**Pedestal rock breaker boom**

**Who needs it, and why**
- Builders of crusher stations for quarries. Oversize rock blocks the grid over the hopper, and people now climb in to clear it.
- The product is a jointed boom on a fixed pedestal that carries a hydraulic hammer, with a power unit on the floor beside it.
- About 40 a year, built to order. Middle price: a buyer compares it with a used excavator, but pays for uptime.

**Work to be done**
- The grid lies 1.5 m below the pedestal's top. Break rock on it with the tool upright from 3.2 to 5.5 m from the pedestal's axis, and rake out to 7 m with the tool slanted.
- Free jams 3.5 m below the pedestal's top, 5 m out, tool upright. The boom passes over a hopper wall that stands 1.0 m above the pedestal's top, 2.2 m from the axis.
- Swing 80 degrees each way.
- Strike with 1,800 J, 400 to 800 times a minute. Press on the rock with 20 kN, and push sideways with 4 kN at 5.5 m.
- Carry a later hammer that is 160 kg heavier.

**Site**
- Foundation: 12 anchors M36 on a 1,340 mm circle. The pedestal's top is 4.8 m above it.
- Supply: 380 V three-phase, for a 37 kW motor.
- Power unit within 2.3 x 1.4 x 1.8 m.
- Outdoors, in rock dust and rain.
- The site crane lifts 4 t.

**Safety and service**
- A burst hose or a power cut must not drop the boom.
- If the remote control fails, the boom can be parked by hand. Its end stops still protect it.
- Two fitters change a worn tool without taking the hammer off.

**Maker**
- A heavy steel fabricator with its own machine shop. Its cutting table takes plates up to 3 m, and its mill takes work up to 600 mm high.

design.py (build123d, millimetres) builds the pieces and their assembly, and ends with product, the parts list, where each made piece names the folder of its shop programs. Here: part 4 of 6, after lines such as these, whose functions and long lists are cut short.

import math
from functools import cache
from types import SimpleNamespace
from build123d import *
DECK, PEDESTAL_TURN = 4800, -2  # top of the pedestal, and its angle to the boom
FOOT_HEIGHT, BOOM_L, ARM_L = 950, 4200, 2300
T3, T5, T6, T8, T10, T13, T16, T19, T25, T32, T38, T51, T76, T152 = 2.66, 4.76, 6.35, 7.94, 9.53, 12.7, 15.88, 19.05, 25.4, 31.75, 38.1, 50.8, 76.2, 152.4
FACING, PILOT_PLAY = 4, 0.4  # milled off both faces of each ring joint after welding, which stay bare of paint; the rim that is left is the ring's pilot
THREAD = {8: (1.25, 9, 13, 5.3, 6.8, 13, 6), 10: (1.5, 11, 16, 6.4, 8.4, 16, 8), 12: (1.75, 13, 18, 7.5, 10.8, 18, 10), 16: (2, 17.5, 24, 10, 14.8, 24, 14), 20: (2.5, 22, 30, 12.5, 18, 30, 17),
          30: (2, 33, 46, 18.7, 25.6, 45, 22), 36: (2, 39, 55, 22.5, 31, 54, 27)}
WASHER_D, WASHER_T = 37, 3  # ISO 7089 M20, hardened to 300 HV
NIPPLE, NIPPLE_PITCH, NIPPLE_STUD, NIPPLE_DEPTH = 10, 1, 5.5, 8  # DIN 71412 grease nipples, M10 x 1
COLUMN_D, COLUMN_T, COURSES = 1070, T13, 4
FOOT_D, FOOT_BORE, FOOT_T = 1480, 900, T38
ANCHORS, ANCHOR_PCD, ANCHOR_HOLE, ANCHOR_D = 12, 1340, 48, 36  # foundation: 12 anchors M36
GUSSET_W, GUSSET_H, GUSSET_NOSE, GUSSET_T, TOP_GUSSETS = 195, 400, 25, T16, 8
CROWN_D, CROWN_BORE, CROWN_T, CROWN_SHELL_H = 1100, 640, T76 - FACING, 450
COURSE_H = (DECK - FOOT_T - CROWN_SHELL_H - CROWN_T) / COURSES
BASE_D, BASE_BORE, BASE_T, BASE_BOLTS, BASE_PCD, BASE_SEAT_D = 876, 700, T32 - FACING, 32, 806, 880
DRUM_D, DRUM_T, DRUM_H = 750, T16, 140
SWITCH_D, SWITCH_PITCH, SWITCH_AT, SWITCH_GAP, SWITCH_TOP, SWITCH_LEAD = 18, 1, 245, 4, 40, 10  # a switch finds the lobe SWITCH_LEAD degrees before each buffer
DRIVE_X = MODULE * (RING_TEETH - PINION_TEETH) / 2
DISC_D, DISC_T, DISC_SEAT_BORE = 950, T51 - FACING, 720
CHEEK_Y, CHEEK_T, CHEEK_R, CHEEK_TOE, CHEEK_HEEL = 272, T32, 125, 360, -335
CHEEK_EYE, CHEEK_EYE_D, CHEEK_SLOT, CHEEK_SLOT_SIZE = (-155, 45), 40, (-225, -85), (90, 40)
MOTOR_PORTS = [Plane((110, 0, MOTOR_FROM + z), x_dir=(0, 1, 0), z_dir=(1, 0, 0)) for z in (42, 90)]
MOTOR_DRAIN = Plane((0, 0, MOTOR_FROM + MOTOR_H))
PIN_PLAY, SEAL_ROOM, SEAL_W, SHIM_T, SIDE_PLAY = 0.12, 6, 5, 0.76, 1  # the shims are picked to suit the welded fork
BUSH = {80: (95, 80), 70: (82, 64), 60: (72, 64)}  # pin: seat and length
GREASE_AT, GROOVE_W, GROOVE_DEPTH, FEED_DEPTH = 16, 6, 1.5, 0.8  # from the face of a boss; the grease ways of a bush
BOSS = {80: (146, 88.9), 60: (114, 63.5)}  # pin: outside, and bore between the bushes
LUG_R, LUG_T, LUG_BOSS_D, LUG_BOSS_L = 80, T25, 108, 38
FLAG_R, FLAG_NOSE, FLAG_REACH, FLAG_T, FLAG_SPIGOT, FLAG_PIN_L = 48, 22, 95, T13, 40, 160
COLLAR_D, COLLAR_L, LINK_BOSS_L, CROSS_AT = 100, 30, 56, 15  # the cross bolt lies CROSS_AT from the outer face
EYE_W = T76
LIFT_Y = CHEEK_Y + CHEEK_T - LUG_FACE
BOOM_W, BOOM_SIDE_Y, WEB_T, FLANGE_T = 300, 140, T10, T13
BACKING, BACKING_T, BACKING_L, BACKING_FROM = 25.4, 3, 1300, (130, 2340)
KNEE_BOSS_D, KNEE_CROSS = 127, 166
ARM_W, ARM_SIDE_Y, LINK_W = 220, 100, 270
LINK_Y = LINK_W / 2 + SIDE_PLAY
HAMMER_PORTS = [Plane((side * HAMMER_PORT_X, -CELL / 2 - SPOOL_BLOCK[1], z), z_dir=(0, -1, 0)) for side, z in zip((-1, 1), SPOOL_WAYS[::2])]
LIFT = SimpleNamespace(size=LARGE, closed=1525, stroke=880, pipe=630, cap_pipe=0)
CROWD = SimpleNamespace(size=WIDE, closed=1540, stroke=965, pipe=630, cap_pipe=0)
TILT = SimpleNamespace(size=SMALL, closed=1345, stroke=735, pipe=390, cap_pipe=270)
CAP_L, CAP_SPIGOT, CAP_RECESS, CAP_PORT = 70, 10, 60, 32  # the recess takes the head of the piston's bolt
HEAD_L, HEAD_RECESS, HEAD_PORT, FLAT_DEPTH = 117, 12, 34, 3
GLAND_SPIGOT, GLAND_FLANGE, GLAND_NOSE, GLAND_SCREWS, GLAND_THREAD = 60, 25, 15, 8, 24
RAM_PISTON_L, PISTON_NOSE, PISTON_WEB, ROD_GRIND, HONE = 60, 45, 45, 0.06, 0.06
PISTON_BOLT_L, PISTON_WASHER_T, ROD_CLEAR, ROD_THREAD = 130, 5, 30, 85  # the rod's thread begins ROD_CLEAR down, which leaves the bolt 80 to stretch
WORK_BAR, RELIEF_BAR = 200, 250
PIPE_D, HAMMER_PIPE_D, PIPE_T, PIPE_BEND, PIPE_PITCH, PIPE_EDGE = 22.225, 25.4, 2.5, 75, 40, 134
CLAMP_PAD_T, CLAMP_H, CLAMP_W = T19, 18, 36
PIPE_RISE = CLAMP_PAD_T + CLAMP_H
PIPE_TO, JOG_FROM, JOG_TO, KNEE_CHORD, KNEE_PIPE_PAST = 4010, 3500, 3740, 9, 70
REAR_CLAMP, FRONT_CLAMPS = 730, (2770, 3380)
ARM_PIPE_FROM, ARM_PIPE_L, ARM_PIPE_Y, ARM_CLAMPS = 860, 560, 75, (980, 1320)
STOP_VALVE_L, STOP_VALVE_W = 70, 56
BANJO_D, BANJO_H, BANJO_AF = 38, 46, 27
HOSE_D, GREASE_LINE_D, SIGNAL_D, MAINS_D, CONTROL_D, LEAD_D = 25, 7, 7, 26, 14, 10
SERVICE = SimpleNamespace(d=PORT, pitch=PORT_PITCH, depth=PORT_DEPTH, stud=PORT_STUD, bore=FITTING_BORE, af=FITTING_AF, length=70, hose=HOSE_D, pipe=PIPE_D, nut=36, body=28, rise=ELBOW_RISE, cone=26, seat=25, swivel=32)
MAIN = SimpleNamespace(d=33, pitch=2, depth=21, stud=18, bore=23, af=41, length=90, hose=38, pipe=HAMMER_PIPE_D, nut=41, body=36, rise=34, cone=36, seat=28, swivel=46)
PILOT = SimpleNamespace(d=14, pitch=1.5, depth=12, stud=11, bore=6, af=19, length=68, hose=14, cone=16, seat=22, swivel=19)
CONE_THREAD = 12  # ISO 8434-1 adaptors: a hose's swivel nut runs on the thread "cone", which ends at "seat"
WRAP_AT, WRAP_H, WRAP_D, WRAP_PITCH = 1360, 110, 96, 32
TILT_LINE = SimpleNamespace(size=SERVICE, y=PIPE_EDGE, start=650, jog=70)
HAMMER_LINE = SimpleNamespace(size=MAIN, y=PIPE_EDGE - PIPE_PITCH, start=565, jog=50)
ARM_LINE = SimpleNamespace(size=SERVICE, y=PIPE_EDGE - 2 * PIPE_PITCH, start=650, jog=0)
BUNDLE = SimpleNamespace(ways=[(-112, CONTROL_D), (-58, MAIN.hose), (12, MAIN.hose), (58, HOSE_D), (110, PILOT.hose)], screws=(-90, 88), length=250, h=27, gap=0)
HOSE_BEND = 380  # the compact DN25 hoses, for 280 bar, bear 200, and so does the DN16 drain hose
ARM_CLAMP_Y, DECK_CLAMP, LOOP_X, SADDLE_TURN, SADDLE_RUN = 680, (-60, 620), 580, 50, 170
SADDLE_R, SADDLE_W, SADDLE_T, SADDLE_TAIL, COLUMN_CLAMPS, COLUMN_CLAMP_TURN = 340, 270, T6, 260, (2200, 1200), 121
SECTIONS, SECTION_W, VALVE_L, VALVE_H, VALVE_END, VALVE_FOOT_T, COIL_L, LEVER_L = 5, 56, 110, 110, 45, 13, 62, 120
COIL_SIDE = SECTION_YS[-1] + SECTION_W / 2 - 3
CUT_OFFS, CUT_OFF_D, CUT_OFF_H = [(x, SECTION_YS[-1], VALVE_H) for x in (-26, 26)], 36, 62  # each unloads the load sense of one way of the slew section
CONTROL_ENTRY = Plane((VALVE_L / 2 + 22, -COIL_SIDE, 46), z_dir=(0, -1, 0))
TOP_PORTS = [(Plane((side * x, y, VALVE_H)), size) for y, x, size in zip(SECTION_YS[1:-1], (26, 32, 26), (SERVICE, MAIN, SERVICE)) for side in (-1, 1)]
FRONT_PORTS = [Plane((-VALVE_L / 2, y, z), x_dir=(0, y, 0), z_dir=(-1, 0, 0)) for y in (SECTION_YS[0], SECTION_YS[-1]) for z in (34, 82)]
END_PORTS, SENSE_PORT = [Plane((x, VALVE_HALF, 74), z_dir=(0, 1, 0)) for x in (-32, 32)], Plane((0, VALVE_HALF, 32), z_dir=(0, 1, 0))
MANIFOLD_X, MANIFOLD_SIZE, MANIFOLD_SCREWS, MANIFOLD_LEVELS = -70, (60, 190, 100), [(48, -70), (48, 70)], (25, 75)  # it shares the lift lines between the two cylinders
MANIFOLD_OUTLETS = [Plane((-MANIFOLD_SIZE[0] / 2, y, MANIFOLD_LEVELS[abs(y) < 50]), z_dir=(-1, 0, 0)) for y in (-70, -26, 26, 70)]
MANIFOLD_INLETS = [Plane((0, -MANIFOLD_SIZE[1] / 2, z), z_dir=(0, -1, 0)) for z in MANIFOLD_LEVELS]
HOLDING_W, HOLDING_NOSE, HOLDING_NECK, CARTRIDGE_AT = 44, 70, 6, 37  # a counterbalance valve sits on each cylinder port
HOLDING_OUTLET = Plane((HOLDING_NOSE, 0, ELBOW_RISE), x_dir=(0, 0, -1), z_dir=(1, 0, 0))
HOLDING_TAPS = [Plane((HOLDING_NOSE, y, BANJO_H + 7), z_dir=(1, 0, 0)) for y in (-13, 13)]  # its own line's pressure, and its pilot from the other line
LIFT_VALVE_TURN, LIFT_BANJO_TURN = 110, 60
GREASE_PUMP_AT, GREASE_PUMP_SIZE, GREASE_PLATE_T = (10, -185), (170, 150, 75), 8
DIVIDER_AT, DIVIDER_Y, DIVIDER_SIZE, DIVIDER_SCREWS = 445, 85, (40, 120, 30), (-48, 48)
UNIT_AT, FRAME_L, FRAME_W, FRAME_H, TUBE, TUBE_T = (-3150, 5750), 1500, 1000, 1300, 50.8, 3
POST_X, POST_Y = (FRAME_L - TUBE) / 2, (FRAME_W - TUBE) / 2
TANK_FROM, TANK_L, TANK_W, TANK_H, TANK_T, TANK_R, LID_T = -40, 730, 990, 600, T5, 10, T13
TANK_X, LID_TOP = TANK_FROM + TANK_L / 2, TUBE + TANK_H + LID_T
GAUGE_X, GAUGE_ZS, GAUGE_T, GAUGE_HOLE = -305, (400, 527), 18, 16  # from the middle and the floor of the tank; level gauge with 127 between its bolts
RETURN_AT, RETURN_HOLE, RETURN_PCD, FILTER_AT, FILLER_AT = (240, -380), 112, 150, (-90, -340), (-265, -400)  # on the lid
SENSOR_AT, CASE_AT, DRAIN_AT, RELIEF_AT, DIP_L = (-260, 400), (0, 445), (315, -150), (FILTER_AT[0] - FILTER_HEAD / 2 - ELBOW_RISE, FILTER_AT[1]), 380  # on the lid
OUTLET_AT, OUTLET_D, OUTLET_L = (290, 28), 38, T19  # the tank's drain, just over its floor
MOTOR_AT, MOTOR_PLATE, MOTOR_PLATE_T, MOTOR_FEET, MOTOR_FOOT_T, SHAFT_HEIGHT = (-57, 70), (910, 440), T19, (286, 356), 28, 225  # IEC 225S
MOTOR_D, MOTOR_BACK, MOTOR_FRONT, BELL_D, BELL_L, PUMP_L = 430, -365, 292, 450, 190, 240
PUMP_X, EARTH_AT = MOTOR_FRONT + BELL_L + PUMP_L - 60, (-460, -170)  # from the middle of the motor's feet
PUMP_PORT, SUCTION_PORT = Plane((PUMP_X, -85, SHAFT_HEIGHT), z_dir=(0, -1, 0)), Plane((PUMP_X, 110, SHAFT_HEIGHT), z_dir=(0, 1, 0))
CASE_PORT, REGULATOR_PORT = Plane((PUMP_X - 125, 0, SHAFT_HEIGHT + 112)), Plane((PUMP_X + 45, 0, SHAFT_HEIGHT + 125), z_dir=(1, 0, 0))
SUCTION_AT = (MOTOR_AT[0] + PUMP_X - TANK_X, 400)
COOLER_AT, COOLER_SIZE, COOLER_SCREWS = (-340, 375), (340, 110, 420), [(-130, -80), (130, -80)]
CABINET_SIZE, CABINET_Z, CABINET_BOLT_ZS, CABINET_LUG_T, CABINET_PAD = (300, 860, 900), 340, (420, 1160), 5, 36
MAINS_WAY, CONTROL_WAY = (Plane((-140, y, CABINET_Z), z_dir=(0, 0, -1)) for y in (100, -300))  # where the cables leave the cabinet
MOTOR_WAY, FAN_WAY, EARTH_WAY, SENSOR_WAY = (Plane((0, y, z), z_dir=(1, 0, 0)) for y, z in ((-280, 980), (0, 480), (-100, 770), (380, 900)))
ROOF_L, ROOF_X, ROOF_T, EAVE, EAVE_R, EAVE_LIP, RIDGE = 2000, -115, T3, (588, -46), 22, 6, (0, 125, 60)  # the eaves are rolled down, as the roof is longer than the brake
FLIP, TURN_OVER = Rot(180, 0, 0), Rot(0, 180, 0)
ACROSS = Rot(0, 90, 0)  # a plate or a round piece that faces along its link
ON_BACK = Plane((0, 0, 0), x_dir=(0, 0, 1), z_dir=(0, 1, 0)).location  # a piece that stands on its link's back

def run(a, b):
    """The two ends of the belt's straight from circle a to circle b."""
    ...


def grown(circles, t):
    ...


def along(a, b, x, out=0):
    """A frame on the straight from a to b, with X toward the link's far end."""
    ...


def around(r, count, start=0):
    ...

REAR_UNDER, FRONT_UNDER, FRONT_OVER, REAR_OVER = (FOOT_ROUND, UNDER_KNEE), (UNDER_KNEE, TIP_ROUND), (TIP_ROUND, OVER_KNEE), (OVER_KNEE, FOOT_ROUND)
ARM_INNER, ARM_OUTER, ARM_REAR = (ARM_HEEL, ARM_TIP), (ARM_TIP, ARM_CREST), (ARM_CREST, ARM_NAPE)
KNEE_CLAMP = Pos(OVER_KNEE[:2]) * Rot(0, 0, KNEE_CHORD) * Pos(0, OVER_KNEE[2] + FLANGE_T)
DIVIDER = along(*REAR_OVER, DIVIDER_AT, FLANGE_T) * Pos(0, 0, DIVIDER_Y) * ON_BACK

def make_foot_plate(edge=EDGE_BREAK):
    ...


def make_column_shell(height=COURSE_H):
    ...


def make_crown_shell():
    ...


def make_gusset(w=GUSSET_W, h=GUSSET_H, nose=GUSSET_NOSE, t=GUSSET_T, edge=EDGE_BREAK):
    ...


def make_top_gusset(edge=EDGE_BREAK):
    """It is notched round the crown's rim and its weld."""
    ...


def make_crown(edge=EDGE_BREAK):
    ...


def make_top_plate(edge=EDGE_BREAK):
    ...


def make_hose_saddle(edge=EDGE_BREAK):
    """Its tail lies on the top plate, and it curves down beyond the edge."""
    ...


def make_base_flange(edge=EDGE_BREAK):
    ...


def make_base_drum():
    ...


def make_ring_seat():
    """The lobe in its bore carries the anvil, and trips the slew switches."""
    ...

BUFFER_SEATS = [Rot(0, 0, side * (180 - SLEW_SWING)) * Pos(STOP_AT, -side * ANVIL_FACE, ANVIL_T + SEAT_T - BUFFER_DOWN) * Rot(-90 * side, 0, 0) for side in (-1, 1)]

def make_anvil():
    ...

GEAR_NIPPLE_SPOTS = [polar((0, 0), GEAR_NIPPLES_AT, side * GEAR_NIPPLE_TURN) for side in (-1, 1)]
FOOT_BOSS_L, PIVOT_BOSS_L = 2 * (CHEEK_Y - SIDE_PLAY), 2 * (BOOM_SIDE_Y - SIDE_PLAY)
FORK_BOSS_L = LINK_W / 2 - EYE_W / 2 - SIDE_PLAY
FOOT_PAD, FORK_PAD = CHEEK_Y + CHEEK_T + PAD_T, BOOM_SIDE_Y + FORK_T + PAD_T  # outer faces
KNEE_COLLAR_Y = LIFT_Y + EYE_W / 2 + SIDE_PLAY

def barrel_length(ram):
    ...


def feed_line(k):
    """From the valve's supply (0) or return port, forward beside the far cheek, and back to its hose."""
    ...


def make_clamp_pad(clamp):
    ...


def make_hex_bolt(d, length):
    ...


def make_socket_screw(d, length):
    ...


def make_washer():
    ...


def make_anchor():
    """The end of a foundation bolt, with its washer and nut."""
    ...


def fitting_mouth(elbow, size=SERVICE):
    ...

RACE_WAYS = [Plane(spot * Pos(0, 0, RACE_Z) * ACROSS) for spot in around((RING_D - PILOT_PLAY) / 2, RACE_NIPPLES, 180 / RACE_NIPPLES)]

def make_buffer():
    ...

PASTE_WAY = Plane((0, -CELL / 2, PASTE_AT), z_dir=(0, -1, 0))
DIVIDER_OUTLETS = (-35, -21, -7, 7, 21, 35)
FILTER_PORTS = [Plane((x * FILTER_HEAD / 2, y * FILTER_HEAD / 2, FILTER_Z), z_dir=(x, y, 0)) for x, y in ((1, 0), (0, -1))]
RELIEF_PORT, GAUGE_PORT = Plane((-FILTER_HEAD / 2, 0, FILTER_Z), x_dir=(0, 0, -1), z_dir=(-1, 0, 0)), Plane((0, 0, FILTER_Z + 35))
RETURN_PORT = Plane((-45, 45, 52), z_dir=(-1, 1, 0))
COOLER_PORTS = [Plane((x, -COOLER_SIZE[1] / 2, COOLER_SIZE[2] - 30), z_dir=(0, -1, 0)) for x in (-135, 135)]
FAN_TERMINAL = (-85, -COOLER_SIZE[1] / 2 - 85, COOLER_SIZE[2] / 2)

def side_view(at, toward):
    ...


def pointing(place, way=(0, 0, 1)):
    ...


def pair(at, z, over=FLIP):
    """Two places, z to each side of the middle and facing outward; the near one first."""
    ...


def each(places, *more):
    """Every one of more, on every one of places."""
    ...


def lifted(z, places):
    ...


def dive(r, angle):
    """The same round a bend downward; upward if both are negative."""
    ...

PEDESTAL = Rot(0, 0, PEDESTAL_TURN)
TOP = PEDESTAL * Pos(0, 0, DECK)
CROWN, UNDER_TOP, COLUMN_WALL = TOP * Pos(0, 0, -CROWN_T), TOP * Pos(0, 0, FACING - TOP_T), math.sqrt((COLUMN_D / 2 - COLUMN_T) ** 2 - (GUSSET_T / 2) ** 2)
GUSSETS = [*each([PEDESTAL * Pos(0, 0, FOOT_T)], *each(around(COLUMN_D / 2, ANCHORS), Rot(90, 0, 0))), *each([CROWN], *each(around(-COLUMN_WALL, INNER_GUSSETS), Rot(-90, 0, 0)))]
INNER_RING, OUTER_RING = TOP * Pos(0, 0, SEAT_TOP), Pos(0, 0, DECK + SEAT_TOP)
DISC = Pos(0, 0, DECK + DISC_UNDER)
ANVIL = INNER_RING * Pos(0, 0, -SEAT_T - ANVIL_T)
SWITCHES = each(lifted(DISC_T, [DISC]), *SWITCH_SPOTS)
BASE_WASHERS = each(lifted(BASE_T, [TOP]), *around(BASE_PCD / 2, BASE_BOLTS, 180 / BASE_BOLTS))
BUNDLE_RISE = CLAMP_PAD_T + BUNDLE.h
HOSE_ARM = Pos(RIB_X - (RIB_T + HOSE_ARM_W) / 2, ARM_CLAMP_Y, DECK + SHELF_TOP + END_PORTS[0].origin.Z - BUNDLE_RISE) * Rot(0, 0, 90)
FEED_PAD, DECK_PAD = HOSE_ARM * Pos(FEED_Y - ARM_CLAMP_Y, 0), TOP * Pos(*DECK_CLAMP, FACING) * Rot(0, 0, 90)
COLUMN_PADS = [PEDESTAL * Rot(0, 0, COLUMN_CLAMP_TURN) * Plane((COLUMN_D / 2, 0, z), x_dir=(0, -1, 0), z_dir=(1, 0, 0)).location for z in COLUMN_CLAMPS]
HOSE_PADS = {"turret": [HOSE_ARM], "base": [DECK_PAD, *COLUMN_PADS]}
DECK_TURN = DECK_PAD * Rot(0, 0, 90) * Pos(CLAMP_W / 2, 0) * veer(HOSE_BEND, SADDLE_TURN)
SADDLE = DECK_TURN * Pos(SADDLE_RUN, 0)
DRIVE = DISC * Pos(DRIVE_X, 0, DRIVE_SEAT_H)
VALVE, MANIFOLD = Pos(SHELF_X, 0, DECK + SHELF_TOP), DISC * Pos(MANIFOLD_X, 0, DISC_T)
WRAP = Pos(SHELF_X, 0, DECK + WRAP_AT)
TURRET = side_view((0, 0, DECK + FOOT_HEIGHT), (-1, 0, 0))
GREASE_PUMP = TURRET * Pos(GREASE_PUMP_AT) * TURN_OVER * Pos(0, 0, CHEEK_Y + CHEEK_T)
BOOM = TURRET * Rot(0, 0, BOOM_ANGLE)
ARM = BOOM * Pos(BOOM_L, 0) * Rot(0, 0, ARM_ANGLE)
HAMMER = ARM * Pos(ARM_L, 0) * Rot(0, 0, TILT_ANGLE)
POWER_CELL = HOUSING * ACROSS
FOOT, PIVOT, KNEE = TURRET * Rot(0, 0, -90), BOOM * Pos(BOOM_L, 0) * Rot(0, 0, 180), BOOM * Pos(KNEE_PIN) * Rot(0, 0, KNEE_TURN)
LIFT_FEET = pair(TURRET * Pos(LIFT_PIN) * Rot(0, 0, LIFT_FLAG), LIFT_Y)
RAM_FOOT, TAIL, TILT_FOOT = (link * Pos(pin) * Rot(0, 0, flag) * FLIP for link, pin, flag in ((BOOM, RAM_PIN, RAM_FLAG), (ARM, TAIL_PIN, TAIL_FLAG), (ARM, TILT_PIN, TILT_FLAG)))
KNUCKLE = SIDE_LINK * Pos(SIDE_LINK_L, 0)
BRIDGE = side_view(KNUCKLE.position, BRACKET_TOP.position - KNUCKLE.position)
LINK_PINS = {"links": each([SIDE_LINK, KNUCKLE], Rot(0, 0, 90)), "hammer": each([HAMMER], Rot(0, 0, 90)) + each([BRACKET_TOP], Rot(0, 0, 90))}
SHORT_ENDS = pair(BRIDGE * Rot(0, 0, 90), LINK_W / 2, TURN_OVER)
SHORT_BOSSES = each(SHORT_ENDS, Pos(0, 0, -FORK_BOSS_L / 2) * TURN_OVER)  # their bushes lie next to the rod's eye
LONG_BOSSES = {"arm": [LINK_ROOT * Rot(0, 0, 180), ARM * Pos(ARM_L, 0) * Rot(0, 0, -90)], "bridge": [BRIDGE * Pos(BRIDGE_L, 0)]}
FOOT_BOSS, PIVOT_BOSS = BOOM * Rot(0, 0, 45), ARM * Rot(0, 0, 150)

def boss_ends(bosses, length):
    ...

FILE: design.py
# Ends of the bushed bosses, by pin and by body
BOSS_ENDS = {80: {"boom": boss_ends([FOOT_BOSS], FOOT_BOSS_L), "arm": boss_ends([PIVOT_BOSS], PIVOT_BOSS_L)},
             60: {"arm": boss_ends(LONG_BOSSES["arm"], LINK_W), "bridge": boss_ends(LONG_BOSSES["bridge"], LINK_W) + lifted(FORK_BOSS_L / 2, SHORT_BOSSES)}}
SEALED_ENDS = BOSS_ENDS[60] | {"bridge": BOSS_ENDS[60]["bridge"] + SHORT_ENDS}
SHIMMED_ENDS = BOSS_ENDS[60] | {"bridge": BOSS_ENDS[60]["bridge"][:2] + SHORT_ENDS}


def place_ram(name, kind, on, foot, to, tip, head_roll, cap_roll, cap_turn):
    """A cylinder between two pins; its ports are rolled from the near side toward its back."""
    size, reach = kind.size, tip.position - foot.position
    side = side_view(foot.position, reach)
    axis = side * ACROSS * Pos(0, 0, size.neck)
    head = axis * Rot(0, 0, head_roll) * Pos(0, 0, CAP_L + barrel_length(kind) - HEAD_RECESS)
    head_port = head * Pos(size.head / 2 - FLAT_DEPTH, 0, HEAD_PORT) * ACROSS
    cap_port = axis * Rot(0, 0, cap_roll) * Pos(size.tube / 2 - FLAT_DEPTH, 0, CAP_PORT) * ACROSS * Rot(0, 0, cap_turn)
    head_outlet, cap_outlet = each([head_port, cap_port], HOLDING_OUTLET)
    pipe, cap_pipe = lifted(SERVICE.body / 2 + 2, [head_outlet, cap_outlet])
    out = reach.length - kind.closed
    return SimpleNamespace(name=name, kind=kind, size=size, on=on, to=to, barrel=f"{name} barrel", rod=f"{name} rod", out=out, axis=axis, cap=axis * Rot(0, 0, cap_roll), head=head,
                           gland=head * Pos(0, 0, HEAD_L - GLAND_SPIGOT), piston=axis * Pos(0, 0, CAP_L + CAP_SPIGOT + out), foot=side, tip=side * Pos(reach.length, 0) * Rot(0, 0, 180),
                           head_port=head_port, cap_port=cap_port, head_outlet=head_outlet, cap_outlet=cap_outlet, head_roll=head_roll, cap_roll=cap_roll, cap_turn=cap_turn, pipe=pipe, cap_pipe=cap_pipe, pipe_end=pipe * Pos(0, 0, kind.pipe) * Rot(0, 0, 215),
                           cap_pipe_end=cap_pipe * Pos(0, 0, kind.cap_pipe) * Rot(0, 0, 215), band=head * Pos(0, 0, HEAD_PORT - HOLDING_NOSE - kind.pipe + 50))


NEAR_LIFT = place_ram("near lift", LIFT, "turret", LIFT_FEET[0], "boom", KNEE * Pos(0, 0, -LIFT_Y), 100, 100, LIFT_VALVE_TURN)
FAR_LIFT = place_ram("far lift", LIFT, "turret", LIFT_FEET[1], "boom", KNEE * Pos(0, 0, LIFT_Y), 80, 80, -LIFT_VALVE_TURN)
ARM_RAM = place_ram("arm", CROWD, "boom", RAM_FOOT, "arm", TAIL, 0, 180, -60)
TILT_RAM = place_ram("tilt", TILT, "arm", TILT_FOOT, "links", KNUCKLE, 0, 180, 180)
LIFTS = [NEAR_LIFT, FAR_LIFT]
LARGE_RAMS, RAMS = [*LIFTS, ARM_RAM], [*LIFTS, ARM_RAM, TILT_RAM]


def barrels(rams, places):
    return {ram.barrel: places(ram) for ram in rams}


def rods(rams, places):
    return {ram.rod: places(ram) for ram in rams}


def eyes(rams, *more):
    return barrels(rams, lambda ram: each([ram.foot], *more)) | rods(rams, lambda ram: each([ram.tip], *more))


def on_all(bodies, *more):
    return {body: each(places, *more) for body, places in bodies.items()}


def radial(r, z=0):
    """A place on the +Y side of a round piece, facing out."""
    return Pos(0, r, z) * Rot(-90, 0, 0)


def across(d, z):
    """The head and the nut of a bolt through a round piece."""
    return pair(Pos(0, 0, z) * ACROSS, d / 2)


EYE_BUSH = Rot(0, 0, 90) * Pos(0, 0, EYE_W / 2 - SEAL_ROOM)
EYE_SEALS = pair(Pos(), EYE_W / 2 - SEAL_ROOM)
NIPPLES = {body: [end * radial(BOSS[pin][0] / 2, -GREASE_AT) for pin, bodies in BOSS_ENDS.items() for end in bodies.get(body, [])] for body in ("boom", "arm", "bridge")}
NIPPLES |= {"turret": each([OUTER_RING], *RACE_WAYS) + each(lifted(DISC_T, [DISC]), *GEAR_NIPPLE_SPOTS), "hammer": each([POWER_CELL], PASTE_WAY)}
for ram in RAMS:
    NIPPLES |= eyes([ram], Rot(0, 0, 90) * radial(ram.size.eye, EYE_W / 2 - GREASE_AT))
KNEE_COLLARS = pair(KNEE, KNEE_COLLAR_Y)
LINK_BOSSES = on_all(LINK_PINS, *pair(Pos(), LINK_Y))
COLLAR_BOLT, LINK_BOLT, KNEE_BOLT = across(COLLAR_D, COLLAR_L - CROSS_AT), across(COLLAR_D, LINK_BOSS_L - CROSS_AT), across(KNEE_BOSS_D, KNEE_CROSS)

# Pipes and their clamps
SIDES = (-1, 1)
BACKING_PLACES = [BOOM * along(*straight, x) * Pos(0, 0, side * (BOOM_SIDE_Y - WEB_T)) * Rot(turn, 0, 0)
                  for side, turns in zip(SIDES, ((0, 90), (-90, 180))) for x, straights in zip(BACKING_FROM, ((REAR_UNDER, REAR_OVER), (FRONT_UNDER, FRONT_OVER))) for straight, turn in zip(straights, turns)]
SIDE_TURNS = {-1: ON_BACK * Rot(0, 0, 180), 1: ON_BACK}  # X points outward
FOOT_WINGS = [BOOM * along(*straight, run(*grown(straight, FLANGE_T / 2))[end].X, FLANGE_T / 2) * Plane((0, 0, side * BOOM_W / 2), x_dir=(0, 0, side), z_dir=(0, side, 0)).location
              for straight, end in ((REAR_UNDER, 0), (REAR_OVER, 1)) for side in SIDES]
TRIPLE_PADS = each([BOOM * along(*REAR_OVER, REAR_CLAMP, FLANGE_T), BOOM * KNEE_CLAMP], *(Pos(0, 0, side * HAMMER_LINE.y) * SIDE_TURNS[side] for side in SIDES))
TWIN_PADS = each([BOOM * along(*FRONT_OVER, x, FLANGE_T) for x in FRONT_CLAMPS], *(Pos(0, 0, side * (PIPE_EDGE - PIPE_PITCH / 2)) * SIDE_TURNS[side] for side in SIDES))
SINGLE_PADS = each([ARM * along(*ARM_OUTER, x, FLANGE_T) for x in ARM_CLAMPS], *(Pos(0, 0, side * ARM_PIPE_Y) * SIDE_TURNS[side] for side in SIDES))
KNEE_TIPS = [BOOM * KNEE_CLAMP * Pos(KNEE_PIPE_PAST, PIPE_RISE, side * ARM_LINE.y) * ACROSS for side in SIDES]
ARM_PIPES = [ARM * along(*ARM_OUTER, ARM_PIPE_FROM, FLANGE_T + PIPE_RISE) * Plane((0, 0, side * ARM_PIPE_Y), x_dir=(0, 0, side), z_dir=(1, 0, 0)).location for side in SIDES]
ARM_PIPE_STARTS, ARM_PIPE_TIPS = each(ARM_PIPES, FLIP), lifted(ARM_PIPE_L, ARM_PIPES)
STOP_VALVE_ENDS = lifted(STOP_VALVE_L, ARM_PIPE_TIPS)


def clamp_halves(clamp, pads):
    return each(lifted(CLAMP_PAD_T + clamp.h, pads), FLIP, Pos())


def clamp_screws(clamp, pads):
    return each(pads, *((x, 0, CLAMP_PAD_T + 2 * clamp.h) for x in clamp.screws))


def pipe_starts(line):
    return [BOOM * along(*REAR_OVER, line.start, FLANGE_T + PIPE_RISE) * Plane((0, 0, side * line.y), x_dir=(0, 1, 0), z_dir=(-1, 0, 0)).location for side in SIDES]


def pipe_tips(line):
    return [BOOM * along(*FRONT_OVER, PIPE_TO, FLANGE_T + PIPE_RISE) * Pos(0, 0, side * (line.y + line.jog)) * ACROSS for side in SIDES]


# Power unit
UNIT = Pos(UNIT_AT)
UPRIGHT = Plane((0, 0, 0), x_dir=(0, 1, 0), z_dir=(1, 0, 0)).location  # a section that runs along the unit
TANK = UNIT * Pos(TANK_X, 0, TUBE) * UPRIGHT
TANK_FRONT = TANK * Plane((-TANK_W / 2, 0, 0), x_dir=(0, 0, 1), z_dir=(-1, 0, 0)).location
COVER, GAUGE, OUTLET = TANK_FRONT * Pos(0, TANK_H / 2), TANK_FRONT * Pos(GAUGE_X, sum(GAUGE_ZS) / 2), TANK_FRONT * Pos(OUTLET_AT)
LID = UNIT * Pos(TANK_X, 0, LID_TOP)
RETURN_FILTER, PRESSURE_FILTER = LID * Pos(RETURN_AT), LID * Pos(FILTER_AT)
MOTOR, COOLER = UNIT * Pos(*MOTOR_AT, LID_TOP + MOTOR_PLATE_T), UNIT * Pos(*COOLER_AT, TUBE + T13)
EARTH, SUCTION = MOTOR * Pos(EARTH_AT), LID * Pos(SUCTION_AT)
CABINET = UNIT * Pos(-FRAME_L / 2 - T13, 0)
DOOR = CABINET * Plane((-CABINET_SIZE[0], 0, CABINET_Z + CABINET_SIZE[2]), x_dir=(0, -1, 0), z_dir=(-1, 0, 0)).location
CABINET_BOLTS = [CABINET * Pos(0, y, z) * Rot(0, -90, 0) for y in (-POST_Y, POST_Y) for z in CABINET_BOLT_ZS]
RAIL_ZS = (TUBE / 2, FRAME_H - TUBE / 2)
TIE_SPOTS = [*((x, z) for z in RAIL_ZS for x in (-POST_X, POST_X)), (TANK_FROM + TUBE / 2, TUBE / 2), (-POST_X, LID_TOP - TUBE / 2)]
ROOF = UNIT * Pos(ROOF_X, 0, FRAME_H) * UPRIGHT

# Hose ends: straight and angled, on a port or on a pipe
TOP_ENDS, SERVICE_ENDS, SUPPLY_ENDS = (each([VALVE], *planes) for planes in ([port for port, _ in TOP_PORTS], FRONT_PORTS, END_PORTS))
LIFT_ENDS, SLEW_ENDS, HAMMER_ENDS = each([MANIFOLD], *MANIFOLD_OUTLETS, *MANIFOLD_INLETS), each([DRIVE], *MOTOR_PORTS), each([POWER_CELL], *HAMMER_PORTS)
PRESSURE_ENDS = [MOTOR * PUMP_PORT.location, PRESSURE_FILTER * FILTER_PORTS[0].location]
UNIT_ENDS = [PRESSURE_FILTER * FILTER_PORTS[1].location, *each([COOLER], *COOLER_PORTS), RETURN_FILTER * RETURN_PORT.location]
FEED_TIPS = [VALVE * Pos(feed_line(k)[-1]) * ACROSS for k in range(2)]
SENSE_ENDS, DRAIN_ENDS = [VALVE * SENSE_PORT.location, MOTOR * REGULATOR_PORT.location], [DRIVE * MOTOR_DRAIN.location, LID * Pos(DRAIN_AT)]
CASE_ENDS, RELIEF_ENDS = [MOTOR * CASE_PORT.location, LID * Pos(CASE_AT)], [PRESSURE_FILTER * RELIEF_PORT.location, LID * Pos(RELIEF_AT)]
BANJOS = {"base": RELIEF_ENDS[:1], "turret": SERVICE_ENDS + SLEW_ENDS}
LIFT_BANJOS = {ram.barrel: [ram.cap_outlet * Rot(0, 0, side * LIFT_BANJO_TURN)] for side, ram in zip(SIDES, LIFTS)}
PORT_UNIONS = {"base": CASE_ENDS[:1], "turret": TOP_ENDS[:2] + TOP_ENDS[4:] + LIFT_ENDS + DRAIN_ENDS[:1], ARM_RAM.barrel: [ARM_RAM.cap_outlet]}
MAIN_UNIONS, PILOT_UNIONS, DIP_UNIONS = {"base": UNIT_ENDS, "turret": TOP_ENDS[2:4], "hammer": HAMMER_ENDS}, {"base": SENSE_ENDS[1:], "turret": SENSE_ENDS[:1]}, [CASE_ENDS[1], DRAIN_ENDS[1]]
HOLDING_VALVES = barrels(RAMS, lambda ram: [ram.head_port, ram.cap_port])
HOLLOW_SCREWS = BANJOS | {body: valves + LIFT_BANJOS.get(body, []) for body, valves in HOLDING_VALVES.items()}


# The list of pieces, which the assembly fills

PIECES, COPIES = {}, {}
RED, GREY, BLACK, ZINC = "#e01b22 paint", "#a9adb2 paint", "#16171a paint", "zinc steel"
S355, S235, C45, CRMO, WEAR_STEEL = "structural steel S355", "mild steel S235", "steel C45", "alloy steel 42CrMo4", "wear steel 450 HB"
BRONZE, IRON, NITRILE = "phosphor bronze", "ductile iron", "rubber NBR"
SLEWING_RING = "four-point ball slewing ring 880 x 90, internal gear m10 z58"
SLEW_DRIVE = "slew drive: piston motor 63 cm3 with cross-port reliefs, spring-applied disc brake with release valve, two-stage planetary reducer 42:1, pinion m10 z12"
CELL_NAME = "percussion cylinder of a hydraulic hammer, for an 85 mm tool: 1800 J, 400 to 800 blows a minute, 16 MPa"
VALVE_NAME = "load-sensing valve bank, five spools, the hammer's with a free return, 24 V proportional pilots, hand levers, port relief valves, a solenoid cut-off and a spool stop screw for each way of the slew, 25 MPa"
FILTER_NAME = "pressure filter 10 micron, 110 L/min, 315 bar, in a block with check valve and main relief valve set to 250 bar"
GREASE_NAME = "central grease pump 24 V 60 W with timer"
PUMP_SET = "motor-pump set: IEC 225S motor 37 kW 380 V, coupling, load-sensing piston pump 71 cm3 with power limiter"
CABINET_NAME = "control cabinet 380 V with main breaker, star-delta starter, 24 V supply, radio controller, safety relay and emergency stop"


def made(material, finish, folder=None, **more):
    return {"material": material, "finish": finish, **({"folder": folder} if folder else {}), **more}


def bought(name, finish=ZINC, grams=None, material="steel", **more):
    return {"bought": name, "finish": finish, **({"material": material, "grams": grams} if grams else {}), **more}


def seal(name, grams, finish="black rubber", material=NITRILE):
    return bought(name, finish, grams, material)


def thread(d, pitch, start, end, male=False):
    return {"male": male, "d": d, "pitch": pitch, "from": tuple(start), "to": tuple(end)}


def port_threads(planes, size=SERVICE):
    return [thread(size.d, size.pitch, plane.origin, plane.origin - plane.z_dir * size.depth) for plane in planes]


def nipple_threads(planes):
    return [thread(NIPPLE, NIPPLE_PITCH, plane.origin, plane.origin - plane.z_dir * NIPPLE_DEPTH) for plane in planes]


def stud(size=SERVICE):
    return [thread(size.d, size.pitch, (0, 0, 0), (0, 0, -size.stud), True)]


def bolt_thread(size):
    return [thread(size.bolt, THREAD[size.bolt][0], (0, 0, -PISTON_WEB - PISTON_WASHER_T), (0, 0, -PISTON_BOLT_L), True)]


def nut_thread(d):
    return [thread(d, THREAD[d][0], (0, 0, 0), (0, 0, d))]


def cone_thread(size, male, z=0):
    return [thread(size.cone, size.pitch, (0, 0, z + size.seat - CONE_THREAD), (0, 0, z + size.seat), male)]


def fit(name, piece, entry, **bodies):
    """The copies of a piece, at its places on each body."""
    PIECES[name] = entry if "bought" in entry else {"folder": name.lower().replace(" ", "_"), **entry}
    places = [(body, place) for body, spots in bodies.items() for place in spots]
    for k, (body, place) in enumerate(places):
        COPIES[f"{name}-{k + 1}"] = SimpleNamespace(name=name, body=body, place=place, solid=place * piece)
    return [COPIES[copy].solid for copy in of(name)]


def of(*names, body=None):
    return [copy for name in names for copy, it in COPIES.items() if it.name == name and body in (None, it.body)]


def unit(name):
    return of(*(piece for piece, entry in PIECES.items() if entry.get("bought") == name))


@cache
def extent(copy):
    return COPIES[copy].solid.bounding_box(optimal=False)


def meet(a, b, gap=0.45):
    p, q = extent(a), extent(b)
    near = all(lo < hi + gap for lo, hi in zip((*p.min, *q.min), (*q.max, *p.max)))
    return a != b and COPIES[a].body == COPIES[b].body and near and COPIES[a].solid.distance_to(COPIES[b].solid) < gap


def join(how, name, *others):
    """Each copy of a piece with those copies of the others that it lies against."""
    return [[a, b, how] for a in of(name) for b in of(*others) if (COPIES[b].name != name or a < b) and meet(a, b)]


# Joints

def hinge(name, on, moves, place, limits=None, axis=(0, 1, 0)):
    return {"name": name, "type": "hinge", "on": on, "moves": moves, "at": tuple(place.position), "axis": axis, **({"range": limits} if limits else {})}


def slide(name, on, moves, place, limits, **more):
    return {"name": name, "type": "slide", "on": on, "moves": moves, "at": tuple(place.position), "axis": tuple(pointing(place)), "range": limits, **more}


def loop(a, b, place):
    return {"between": [a, b], "at": tuple(place.position), "axis": (0, 1, 0)}


def ram_piece(ram, name):
    """The copies of a cylinder's piece, whichever its size."""
    return [copy for copy, it in COPIES.items() if it.body in (ram.barrel, ram.rod) and it.name.lower().endswith(name)]


def lever(pivot, line):
    """From a pivot to the X axis of a side view."""
    return abs((pivot.position - line.position).dot(pointing(line, (0, 1, 0))))


def cylinder_drive(joint, rams, pivot, speed, linkage=1, pulls=False):
    per_bar = sum(math.pi * (ram.size.bore ** 2 - pulls * ram.size.rod ** 2) / 40 * lever(pivot, ram.foot) for ram in rams) * linkage / 1000
    return {"joint": joint, "by": ram_piece(rams[0], " barrel") + ram_piece(rams[0], " piston"), "rated": round(per_bar * WORK_BAR, -3), "peak": round(per_bar * RELIEF_BAR, -3), "speed": speed, "brake": True}


# Steps of assembly

ABOVE, BELOW, NEAR, FAR = (0, 0, 1), (0, 0, -1), (0, -1, 0), (0, 1, 0)


def put(copies, way=ABOVE, travel=100):
    return {"put": copies, "from": tuple(round(c, 6) + 0 for c in way), "travel": travel}


def singly(copies, way, travel):
    return [put([copy], way, travel) for copy in copies]


def by_way(copies, way_of, travel):
    ways = {}
    for copy in copies:
        ways.setdefault(put([], way_of(COPIES[copy]))["from"], []).append(copy)
    return [put(together, way, travel) for way, together in ways.items()]


def push(copies, travel, axis=ABOVE):
    """Each comes in along an axis of its own."""
    return by_way(copies, lambda it: pointing(it.place, axis), travel)


def push_each(copies, travel):
    return [step for copy in copies for step in push([copy], travel)]


def flank(copies, travel):
    """Each comes in from its own side of the machine."""
    return by_way(copies, lambda it: NEAR if it.solid.center().Y < 0 else FAR, travel)


def from_gap(bosses, way):
    """Each comes in between its pair of lugs, and is pushed outward."""
    return [{"put": [copy], "path": [tuple(pointing(COPIES[copy].place) * -LUG_BOSS_L), tuple(Vector(way) * 300)]} for copy in bosses]


def opened(copies):
    return [{"put": [copy], "in_place": "opened"} for copy in copies]


def group(name, *steps):
    return {"group": name, "steps": [{"put": steps[0]}, *steps[1:]]}


def bushed(body):
    """The two bushes in the bridge's fork come in through its gap."""
    bushes = of("Bush 80", "Bush 70", "Bush 60", body=body)
    forked = bushes[2:] if body == "bridge" else []
    through_gap = [{"put": [copy], "path": [tuple(pointing(COPIES[copy].place) * (BUSH[60][1] + SEAL_ROOM + 1)), tuple(pointing(BRIDGE, (-150, 0, 0)))]} for copy in forked]
    return [*push([copy for copy in bushes if copy not in forked], 90), *through_gap, *push(of("Dust seal 80", "Dust seal 70", "Dust seal 60", body=body), 20), *push(of("Grease nipple", body=body), 20)]


def ram_steps(ram):
    piece, out, back = lambda name: ram_piece(ram, name), pointing(ram.axis), -pointing(ram.axis)
    return [group(f"{ram.name} gland", piece(" gland"), *opened(piece("rod seal") + piece("back-up ring") + piece("o-ring")), put(piece("wiper"), out, 20)),
            group(f"{ram.name} piston", piece(" piston"), *opened(piece("piston seal") + piece("wear band") + piece("socket ring"))),
            group(ram.rod, piece(" rod"), put(piece(" eye")[1:], out), *bushed(ram.rod), put([f"@{ram.name} gland"], back, ram.kind.stroke + 220), put([f"@{ram.name} piston"], back, 170),
                  put(piece("piston washer"), back), put(piece("piston bolt"), back, PISTON_BOLT_L + 10)),
            group(f"{ram.name} cylinder", piece(" cap"), put(piece(" eye")[:1], back), put(piece(" barrel"), out), put(piece(" head"), out), *bushed(ram.barrel), put([f"@{ram.rod}"], out, ram.kind.stroke + 200),
                  *push_each(piece("gland screw"), 55), *opened(piece("pipe band")), *push(piece("holding valve"), 40), *push(piece("port elbow"), 30), *push(piece("hollow screw"), 70),
                  *push(piece("pipe stud") + piece("port union"), 30), *swivel_steps(ram.barrel), *push(piece(" pipe"), 120), *push(piece("pipe union") + piece("hose elbow"), 40))]


def flag_pin_steps(k):
    """A pin with its flag welded on goes in as one."""
    flag, pin = of("Grey flag", "Flag")[k], of("Flag pin 70", "Flag pin 60")[k]
    return [group(f"flag pin {k + 1}", [pin], *push([flag], 30)), put([f"@flag pin {k + 1}"], pointing(COPIES[flag].place), FLAG_PIN_L + 20), *push(of("Flag screw")[k:k + 1], 50)]


def clamp_steps(body, pipes, way):
    halves = of("Triple clamp", "Twin clamp", "Single clamp", body=body)
    return [*push(halves[::2], 50, BELOW), put(pipes, way, 200), *push(halves[1::2], 50), *push(of("Clamp screw", body=body), 70)]


def bundle_steps(body):
    halves = of("Hose clamp", body=body)
    return [*push(halves[::2], 50, BELOW), *push(halves[1::2], 50), *push(of("Hose clamp screw", body=body), 80)]


def swivel_steps(body):
    """Each hose is laid with its crimped ends, and its nuts are run onto the adaptors."""
    return push_each(of("Service swivel", "Main swivel", "Pilot swivel", body=body), 20)


def cross_bolt_steps(body):
    return [*push_each(of("Collar bolt", "Knee bolt", body=body), 160), *push_each(of("Cross nut", body=body), 30)]


# Hoses and cables

def via(body, place, at, way):
    return [body, tuple((place * Pos(at)).position), tuple(pointing(place, way).normalized())]


def leaves(body, fitting, elbow=False, size=SERVICE):
    return via(body, fitting * fitting_mouth(elbow, size).location, (0, 0, size.length - 20), ABOVE)


def enters(body, fitting, elbow=False, size=SERVICE):
    return via(body, fitting * fitting_mouth(elbow, size).location, (0, 0, size.length - 20), BELOW)


def hose(*through, d=HOSE_D, finish="black rubber"):
    return {"d": d, "finish": finish, "through": list(through)}


DECK_TOP, ARMOURED = Pos(0, 0, DECK), "#6d6a68 rubber"


def arch_hoses():
    """From the spools of tilt, hammer and arm, through the wrap and over the boom's foot to each one's two pipes."""
    hoses = []
    for spool, line in enumerate((TILT_LINE, HAMMER_LINE, ARM_LINE)):
        for side, end, start in zip(SIDES, TOP_ENDS[2 * spool:], pipe_starts(line)):
            x, y = (1 - spool) * WRAP_PITCH, side * line.size.hose / 2
            hoses.append(hose(leaves("turret", end, size=line.size), via("turret", WRAP, (x, y, 0), ABOVE), via("turret", WRAP, (x, y, WRAP_H), ABOVE),
                              via("turret", DECK_TOP, (40, 0.7 * start.position.Y, 1770 + x), (-1, 0, 0.05)), enters("boom", start, True, line.size), d=line.size.hose))
    return [*hoses, hose(*(via("turret", WRAP, (0, 0, z), ABOVE) for z in (0, WRAP_H)), d=WRAP_D, finish="white plastic")]

def turret_hoses():
    """From the first spool through the manifold to the lift cylinders, and the leads of the slew switches and cut-offs."""
    lift = [hose(leaves("turret", SERVICE_ENDS[k], True), via("turret", DECK_TOP, (520, -270, 880 + 42 * k), NEAR), via("turret", DECK_TOP, (540 + 30 * k, -400 - 30 * k, 730), BELOW),
                 via("turret", DISC, (330, -235, DISC_T + z), (-1, 0, 0)), via("turret", MANIFOLD, (95, -245, z), (-1, 0, 0)), enters("turret", LIFT_ENDS[5 - k])) for k, z in enumerate(MANIFOLD_LEVELS[::-1])]
    rams = []
    for side, ram, cap, rod in zip(SIDES, LIFTS, LIFT_ENDS[0::3], LIFT_ENDS[1:3]):
        rams += [hose(leaves("turret", cap), via("turret", DISC, (-345, side * 78, DISC_T + 86), (-1, 0.15 * side, 0.9)), enters(ram.barrel, *LIFT_BANJOS[ram.barrel], True)),
                 hose(leaves("turret", rod), via("turret", DISC, (-385, side * 45, DISC_T + 105), (-1, 0.4 * side, 0.6)), via("turret", DISC, (-465, side * 140, DISC_T + 285), (0, 0.45 * side, 1)), enters(ram.barrel, ram.pipe_end))]
    leads = [hose(via("turret", switch, (0, 0, SWITCH_TOP), ABOVE), via("turret", DECK_TOP, (100, side * 250, 700), (1, 0, 0.3)), via("turret", VALVE, (0, side * 250, 190), (1, 0, 0)),
                  via("turret", VALVE, ((VALVE_L + COIL_L) / 2 + 18, side * COIL_SIDE, 62), (0, -side, 0)), d=SIGNAL_D) for side, switch in zip(SIDES[::-1], SWITCHES[::-1])]
    cut_offs = [hose(via("turret", VALVE * Pos(at), (0, 0, CUT_OFF_H), ABOVE), via("turret", VALVE, (x, at[1] + 20, VALVE_H + 115), (1, 0.5, 0)), via("turret", VALVE, (x + 40, COIL_SIDE + 35, 120), BELOW),
                     via("turret", VALVE, (x + 40, COIL_SIDE, 88), NEAR), d=SIGNAL_D) for at, x in zip(CUT_OFFS, (28, 60))]
    return lift + rams + leads + cut_offs


def pilot_lines():
    """Each holding valve is opened by the pressure in the line to its cylinder's other one."""
    lines = []
    for ram in RAMS:
        middle, length = (ram.head_roll + ram.cap_roll) / 2, CAP_L + barrel_length(ram.kind)
        for k, side in enumerate(SIDES):
            along_barrel = lambda z: via(ram.barrel, ram.axis * Rot(0, 0, middle), (ram.size.tube / 2 + (55 if middle == ram.head_roll else 40), side * 13, z), BELOW)
            head, cap = ram.head_port * HOLDING_TAPS[k].location, ram.cap_port * HOLDING_TAPS[1 - k].location
            top = Pos(0, HOLDING_TAPS[1 - k].origin.Y, HOLDING_TAPS[0].origin.Z)
            over_valve = [via(ram.barrel, ram.cap_port * top, (HOLDING_NOSE, 0, 56), (1, 0, 0)), via(ram.barrel, ram.cap_port * top, (HOLDING_NOSE + 28, 0, 28), BELOW)]
            lines.append(hose(via(ram.barrel, head, (0, 0, 0), ABOVE), via(ram.barrel, ram.head_port, (HOLDING_NOSE + 80, side * 13, BANJO_H + 28), (1, 0, 0)), along_barrel(length - 340), along_barrel(300),
                              *(over_valve if abs(ram.cap_turn) < 180 else [via(ram.barrel, cap, (0, 0, 60), BELOW)]), via(ram.barrel, cap, (0, 0, 0), BELOW), d=SIGNAL_D))
    return lines


def arm_hoses():
    hoses = [hose(leaves("boom", tip), via("boom", BOOM, (2230, 1170, side * 85), (1, -0.1, 0)), end)
             for side, tip, end in zip(SIDES, KNEE_TIPS, (enters(ARM_RAM.barrel, ARM_RAM.pipe_end), enters(ARM_RAM.barrel, ARM_RAM.cap_outlet)))]
    for k, side in enumerate(SIDES):
        for line, end, round_pivot, belly, y in ((TILT_LINE, enters(TILT_RAM.barrel, (TILT_RAM.pipe_end, TILT_RAM.cap_pipe_end)[k], True), 70, -90, FORK_PAD + 105),
                                                 (HAMMER_LINE, enters("arm", ARM_PIPE_STARTS[k], True, MAIN), 30, -230, FORK_PAD + 65)):
            hoses.append(hose(leaves("boom", pipe_tips(line)[k], size=line.size), via("boom", BOOM, (BOOM_L + round_pivot, 20, side * y), (0, -1, 0)), via("arm", ARM, (540, belly, side * y), (1, 0, 0)),
                              via("arm", ARM, (790, 170, side * (y + 40)), (0.15, 1, 0)), end, d=line.size.hose, finish=ARMOURED))
        hoses.append(hose(leaves("arm", STOP_VALVE_ENDS[k], size=MAIN), via("arm", ARM, (1840, 135, side * 215), (1, -0.7, 0.55 * side)), via("arm", ARM, (2330, -440, side * 250), (1, -0.65, -0.1 * side)),
                          via("hammer", HAMMER, (480, -330, side * 110), (1, 0.3, -0.6 * side)), enters("hammer", HAMMER_ENDS[1 - k], size=MAIN), d=MAIN.hose, finish=ARMOURED))
    return hoses


def clamped(body, pad, way, heading=1):
    """Into a hose clamp and out of it, along the pad's Y (heading 1) or against it."""
    return [via(body, pad, (BUNDLE.ways[way][0], k * heading * CLAMP_W / 2, BUNDLE_RISE), (0, heading, 0)) for k in (-1, 1)]


def turn_back(way, x, y, z):
    """A half circle on the turret, from heading forward at x, y, z round to its way in the clamp."""
    start, end = Vector(x, y, z), Vector(x, ARM_CLAMP_Y + BUNDLE.ways[way][0], HOSE_ARM.position.Z + BUNDLE_RISE - DECK)
    return [via("turret", DECK_TOP, start, (-1, 0, 0)), via("turret", DECK_TOP, (start + end - Vector((end - start).length, 0)) / 2, end - start), via("turret", DECK_TOP, end, (1, 0, 0))]


def slack_loop(way):
    """Through the turret's clamp, and in a loop to the one on the top plate."""
    offset, high, low = BUNDLE.ways[way][0], HOSE_ARM.position.Z + BUNDLE_RISE - DECK, FACING + BUNDLE_RISE
    r = (high - low) / 2
    return [*clamped("turret", HOSE_ARM, way, -1), via("turret", DECK_TOP, (LOOP_X, ARM_CLAMP_Y + offset, high), (1, 0, 0)), via("base", DECK_TOP, (LOOP_X + r, (ARM_CLAMP_Y + DECK_CLAMP[1]) / 2 + offset, low + r), (0, -0.1, -1)),
            via("base", TOP, (LOOP_X, DECK_CLAMP[1] + offset, low), (-1, 0, 0)), *clamped("base", DECK_PAD, way)]


def to_unit(way):
    """Over the saddle, down through the column's clamps, and out over the floor."""
    offset, d = BUNDLE.ways[way]
    on = lambda place, height: via("base", place, (0, -offset, height), (1, 0, 0))
    hanging = SADDLE * dive(SADDLE_R, 90)
    slope = COLUMN_PADS[-1] * Rot(0, 0, 90) * Pos(CLAMP_W / 2, 0, BUNDLE_RISE) * dive(-HOSE_BEND, -45)
    landing = slope * Pos(((slope * dive(-HOSE_BEND, -45)).position.Z - d / 2) * math.sqrt(2), 0)
    return [*(on(place, SADDLE_T + d / 2 + 1) for place in (DECK_TURN, SADDLE, SADDLE * dive(SADDLE_R, 45), hanging, hanging * Pos(500, 0))), *(point for pad in COLUMN_PADS for point in clamped("base", pad, way)),
            *(on(place, 0) for place in (slope, landing, landing * dive(-HOSE_BEND, -45))), via("base", UNIT, (900 + 1.4 * offset, -2800, d / 2), (-1, 1, 0))]


def supply_lines():
    """Between the turret and the power unit: return, pressure, the slew motor's drain, load sense, and the control cable."""
    end, front, floor = FRAME_L / 2, -FRAME_W / 2, MAIN.hose / 2
    outlet = Pos((UNIT_ENDS[0] * Pos(0, 0, MAIN.length + 60)).position)
    behind_valve = VALVE_L / 2 + CONTROL_D
    return [hose(leaves("turret", FEED_TIPS[1], size=MAIN), *slack_loop(1), *to_unit(1), via("base", UNIT, (-475, front - 600, floor), FAR), via("base", UNIT, (-475, 0, 450), FAR),
                 enters("base", UNIT_ENDS[1], size=MAIN), d=MAIN.hose),
            hose(leaves("turret", FEED_TIPS[0], size=MAIN), *slack_loop(2), *to_unit(2), via("base", outlet, (0, -2 * HOSE_BEND, floor - outlet.position.Z), FAR),
                 *(via("base", outlet, (0, -HOSE_BEND, z), ABOVE) for z in (floor + HOSE_BEND - outlet.position.Z, -HOSE_BEND)), via("base", outlet, (0, 0, 0), FAR), enters("base", UNIT_ENDS[0], size=MAIN), d=MAIN.hose),
            hose(leaves("turret", DRAIN_ENDS[0]), via("turret", DECK_TOP, (DRIVE_X, 0, 940), ABOVE), via("turret", DECK_TOP, (DRIVE_X, 210, 1150), FAR), *turn_back(3, DRIVE_X - 210, 420, 1190), *slack_loop(3), *to_unit(3),
                 via("base", UNIT, (600, -1900, HOSE_D / 2), FAR), via("base", DRAIN_ENDS[1], (420, -300, HOSE_D / 2 - LID_TOP), FAR), *(via("base", DRAIN_ENDS[1], (420, 0, z), ABOVE) for z in (312 - LID_TOP, 110)),
                 via("base", DRAIN_ENDS[1], (210, 0, 320), (-1, 0, 0)), via("base", DRAIN_ENDS[1], (0, 0, 110), BELOW), enters("base", DRAIN_ENDS[1])),
            hose(leaves("turret", SENSE_ENDS[0], size=PILOT), via("turret", SENSE_ENDS[0], (0, 0, 250), ABOVE), via("turret", DECK_TOP, (480, 555, 885), (-1, 0, 0.2)), *turn_back(4, 40, 555, 1050), *slack_loop(4), *to_unit(4),
                 via("base", UNIT, (660, -1900, PILOT.hose / 2), FAR), via("base", UNIT, (end + 450, -400, PILOT.hose / 2), FAR), via("base", UNIT, (end + 120, 70, 800), ABOVE), enters("base", SENSE_ENDS[1], size=PILOT), d=PILOT.hose),
            hose(via("turret", VALVE * CONTROL_ENTRY.location, (0, 0, 0), ABOVE), via("turret", VALVE, (110, -240, 45), (0.7, -0.7, 0)), via("turret", VALVE, (190, -215, 28), FAR), via("turret", VALVE, (130, -140, 10), (-1, 0.6, 0)),
                 *(via("turret", VALVE, (behind_valve, y, CONTROL_D / 2), FAR) for y in (-40, 300)), via("turret", DECK_TOP, (530, 485, 850), (-1, 0, 0)), via("turret", DECK_TOP, (300, 480, 940), (-1, 0, 0.4)), *turn_back(0, 40, 480, 975),
                 *slack_loop(0), *to_unit(0), via("base", UNIT, (-350, -1950, CONTROL_D / 2), (-1, 0.9, 0)), via("base", UNIT, (-end - 150, front - 150, CONTROL_D / 2), FAR), via("base", CABINET, CONTROL_WAY.origin, ABOVE), d=CONTROL_D)]


def unit_lines():
    """Cooler to return filter (SAE 100R4, which bears a radius of 152), the pump's case drain, and the cables of motor, fan, tank switch, earth and mains."""
    way = lambda plane: via("base", CABINET, plane.origin, plane.z_dir)
    case, tank = (end.position for end in CASE_ENDS)
    span = Vector(tank.X - case.X, tank.Y - case.Y)
    return [hose(leaves("base", UNIT_ENDS[2], size=MAIN), via("base", UNIT_ENDS[2], (0, 0, 380), ABOVE), via("base", UNIT, (-205, -230, 624), ABOVE), via("base", UNIT, (-35, -230, 794), (1, 0, 0)), via("base", LID, (0, -230, 60), (1, 0, -0.15)),
                 enters("base", UNIT_ENDS[3], size=MAIN), d=MAIN.hose),
            hose(leaves("base", CASE_ENDS[0]), via("base", Pos(case + span / 2), (0, 0, SERVICE.length + span.length / 2), span), via("base", Pos(case + span), (0, 0, SERVICE.length), BELOW), enters("base", CASE_ENDS[1])),
            hose(way(MOTOR_WAY), via("base", MOTOR, (-15, -MOTOR_D / 2 - 30, SHAFT_HEIGHT + 70), (1, 0, 0)), d=MAINS_D),
            hose(way(FAN_WAY), via("base", COOLER * Pos(FAN_TERMINAL), (-12, 0, 0), (1, 0, 0)), d=LEAD_D),
            hose(way(SENSOR_WAY), via("base", LID * Pos(SENSOR_AT), (-100, 0, 160), (1, 0, 0)), via("base", LID * Pos(SENSOR_AT), (0, 0, 55), BELOW), d=LEAD_D),
            hose(way(EARTH_WAY), via("base", EARTH, (-34, 0, 5), (1, 0, 0)), d=LEAD_D, finish="#6fae2e plastic"),
            hose(way(MAINS_WAY), via("base", CABINET, (-450, 700, MAINS_D / 2), (-0.4, 1, 0)), d=MAINS_D)]


def grease_lines():
    """From the pump to the divider; from there to both bushes of the foot, the pivot, both eyes of the arm's cylinder and the upper one of the tilt cylinder; and the pump's own lead."""
    divider, pump_side = BOOM * DIVIDER, GREASE_PUMP_SIZE[0] / 2 + 5
    outlet = [via("boom", divider, (-DIVIDER_SIZE[0] / 2 - 24, y, DIVIDER_SIZE[2] / 2), (-1, 0, 0)) for y in DIVIDER_OUTLETS]
    nipple = lambda body, k=0: via(body, NIPPLES[body][k], (0, 0, 10), BELOW)
    rear = lambda x, z, way=1: via("boom", BOOM * along(*REAR_OVER, x, FLANGE_T), (0, GREASE_LINE_D, z), (way, 0, 0))
    knee = lambda z: [rear(620, z), rear(1200, z), via("boom", BOOM * KNEE_CLAMP, (0, GREASE_LINE_D, z), (1, 0, 0))]
    front = lambda z: [via("boom", BOOM * along(*FRONT_OVER, x, FLANGE_T), (0, GREASE_LINE_D, z), (1, 0, 0)) for x in (2250, 3700)]
    lines = [[via("turret", GREASE_PUMP, (pump_side, 40, 45), (1, 0, 0)), via("turret", TURRET, (-140, -20, -385), (0, 1, 0)), via("turret", TURRET, (*CHEEK_EYE, -CHEEK_Y - CHEEK_T - 10), ABOVE),
              via("turret", TURRET, (*CHEEK_EYE, -CHEEK_Y + 10), ABOVE), via("turret", TURRET, (-90, 170, -60), (1, 1, 1)), via("boom", BOOM, (130, 260, 70), (1, 0.6, 0)),
              via("boom", divider, (0, -DIVIDER_SIZE[1] / 2 + 25, DIVIDER_SIZE[2]), BELOW)],
             [outlet[0], rear(330, 0, -1), via("boom", BOOM, (130, 235, 190), (-1, -0.5, 0.6)), nipple("boom", 1)],
             [outlet[1], rear(330, -30, -1), via("boom", BOOM, (130, 235, -190), (-1, -0.5, -0.6)), nipple("boom", 0)],
             [outlet[2], *knee(-27), *front(-46), via("boom", BOOM, (3990, 340, -100), (1, 0.1, 0)), nipple("arm", 0)],
             [outlet[3], *knee(-17), *front(-37), via("boom", BOOM, (3990, 410, -115), (1, 0.3, 0)), via("arm", ARM, (-170, 130, -135), (0.3, 1, 0)), via("arm", ARM, (-190, 440, -125), (0, 1, 0.2)),
              via("arm", ARM, (-90, 520, -20), (1, 0, 0.1)), nipple(TILT_RAM.barrel)],
             [outlet[4], *knee(17), *front(46), via("boom", BOOM, (3990, 380, 135), (1, 0.4, 0)), via("arm", ARM, (-170, 130, 135), (0.3, 1, 0)), via("arm", ARM, (-210, 480, 125), (-0.6, 1, -0.2)),
              via("arm", ARM, (-530, 640, 20), (-1, -0.3, 0)), nipple(ARM_RAM.rod)],
             [outlet[5], *knee(27), nipple(ARM_RAM.barrel)]]
    return [*(hose(*line, d=GREASE_LINE_D) for line in lines),
            hose(via("turret", GREASE_PUMP, (65, GREASE_PUMP_SIZE[1] / 2 + 5, 62), FAR), via("turret", TURRET, (-140, -50, -395), (-1, 0, 0)), via("turret", TURRET, (*CHEEK_SLOT, -CHEEK_Y - CHEEK_T - 5), ABOVE),
                 via("turret", TURRET, (*CHEEK_SLOT, -CHEEK_Y + 5), ABOVE), via("turret", VALVE, (0, -230, 150), (1, 0, 0)), via("turret", VALVE, (VALVE_L / 2 + 22, -COIL_SIDE, 85), FAR), d=LEAD_D)]


if __name__ == "__main__":
    grey, red = made(S355, GREY), made(S355, RED)
    assembly = Compound(children=[
        *fit("Foot plate", make_foot_plate(), grey, base=[PEDESTAL]),  # Foot plate
        *fit("Column shell", make_column_shell(), grey, base=[PEDESTAL * Pos(0, 0, FOOT_T + k * COURSE_H) * Rot(0, 0, 10 + 90 * k + half) for k in range(COURSES) for half in (0, 180)]),  # Column shell
        *fit("Gusset", make_gusset(), grey, base=GUSSETS),  # Gusset
        *fit("Crown shell", make_crown_shell(), grey, base=each(lifted(-CROWN_SHELL_H, [CROWN]), *around(0, 2, 10))),  # Crown shell
        *fit("Crown", make_crown(), grey, base=[CROWN]),  # Crown
        *fit("Top gusset", make_top_gusset(), grey, base=each([UNDER_TOP], *each(around(COLUMN_D / 2, TOP_GUSSETS, 180 / TOP_GUSSETS), Rot(-90, 0, 0)))),  # Top gusset
        *fit("Top plate", make_top_plate(), grey, base=each([UNDER_TOP], *around(0, 2))),  # Top plate
        *fit("Hose saddle", make_hose_saddle(), made(S235, GREY), base=[SADDLE * Rot(90, 0, 0)]),  # Hose saddle
        *fit("Hose pad", make_clamp_pad(BUNDLE), grey, base=HOSE_PADS["base"]),  # Hose pad
        *fit("Anchor", make_anchor(), bought("foundation bolt M36, grade 8.8, with washer and nut", grams=1400, hosted=True, threads=[thread(ANCHOR_D, 4, (0, 0, 0), (0, 0, -FOOT_T), True)]), base=each([PEDESTAL * Pos(0, 0, FOOT_T)], *around(ANCHOR_PCD / 2, ANCHORS, 180 / ANCHORS))),  # Anchor
        *fit("Base flange", make_base_flange(), grey, base=[TOP]),  # Base flange
        *fit("Base drum", make_base_drum(), grey, base=lifted(BASE_T, [TOP])),  # Base drum
        *fit("Ring seat", make_ring_seat(), grey, base=lifted(BASE_T + DRUM_H, [TOP])),  # Ring seat
        *fit("Anvil", make_anvil(), grey, base=[ANVIL]),  # Anvil
        *fit("Slew buffer", make_buffer(), seal("solid polyurethane crane buffer 160 x 125, 95 Shore A, for one M12 screw, 11 kJ", 2950, "#c9a227 rubber", "TPU"), base=each([ANVIL], *BUFFER_SEATS)),  # Slew buffer
        *fit("Buffer screw", make_socket_screw(12, 35), bought("ISO4762 M12x35"), base=lifted(12, each([ANVIL], *BUFFER_SEATS))),  # Buffer screw
        *fit("Base washer", make_washer(), bought("ISO7089 M20 300HV", "blackened steel"), base=BASE_WASHERS),  # Base washer
        *fit("Base bolt", make_hex_bolt(20, 100), bought("ISO4017 M20x100 10.9", "blackened steel"), base=lifted(WASHER_T, BASE_WASHERS)),  # Base bolt
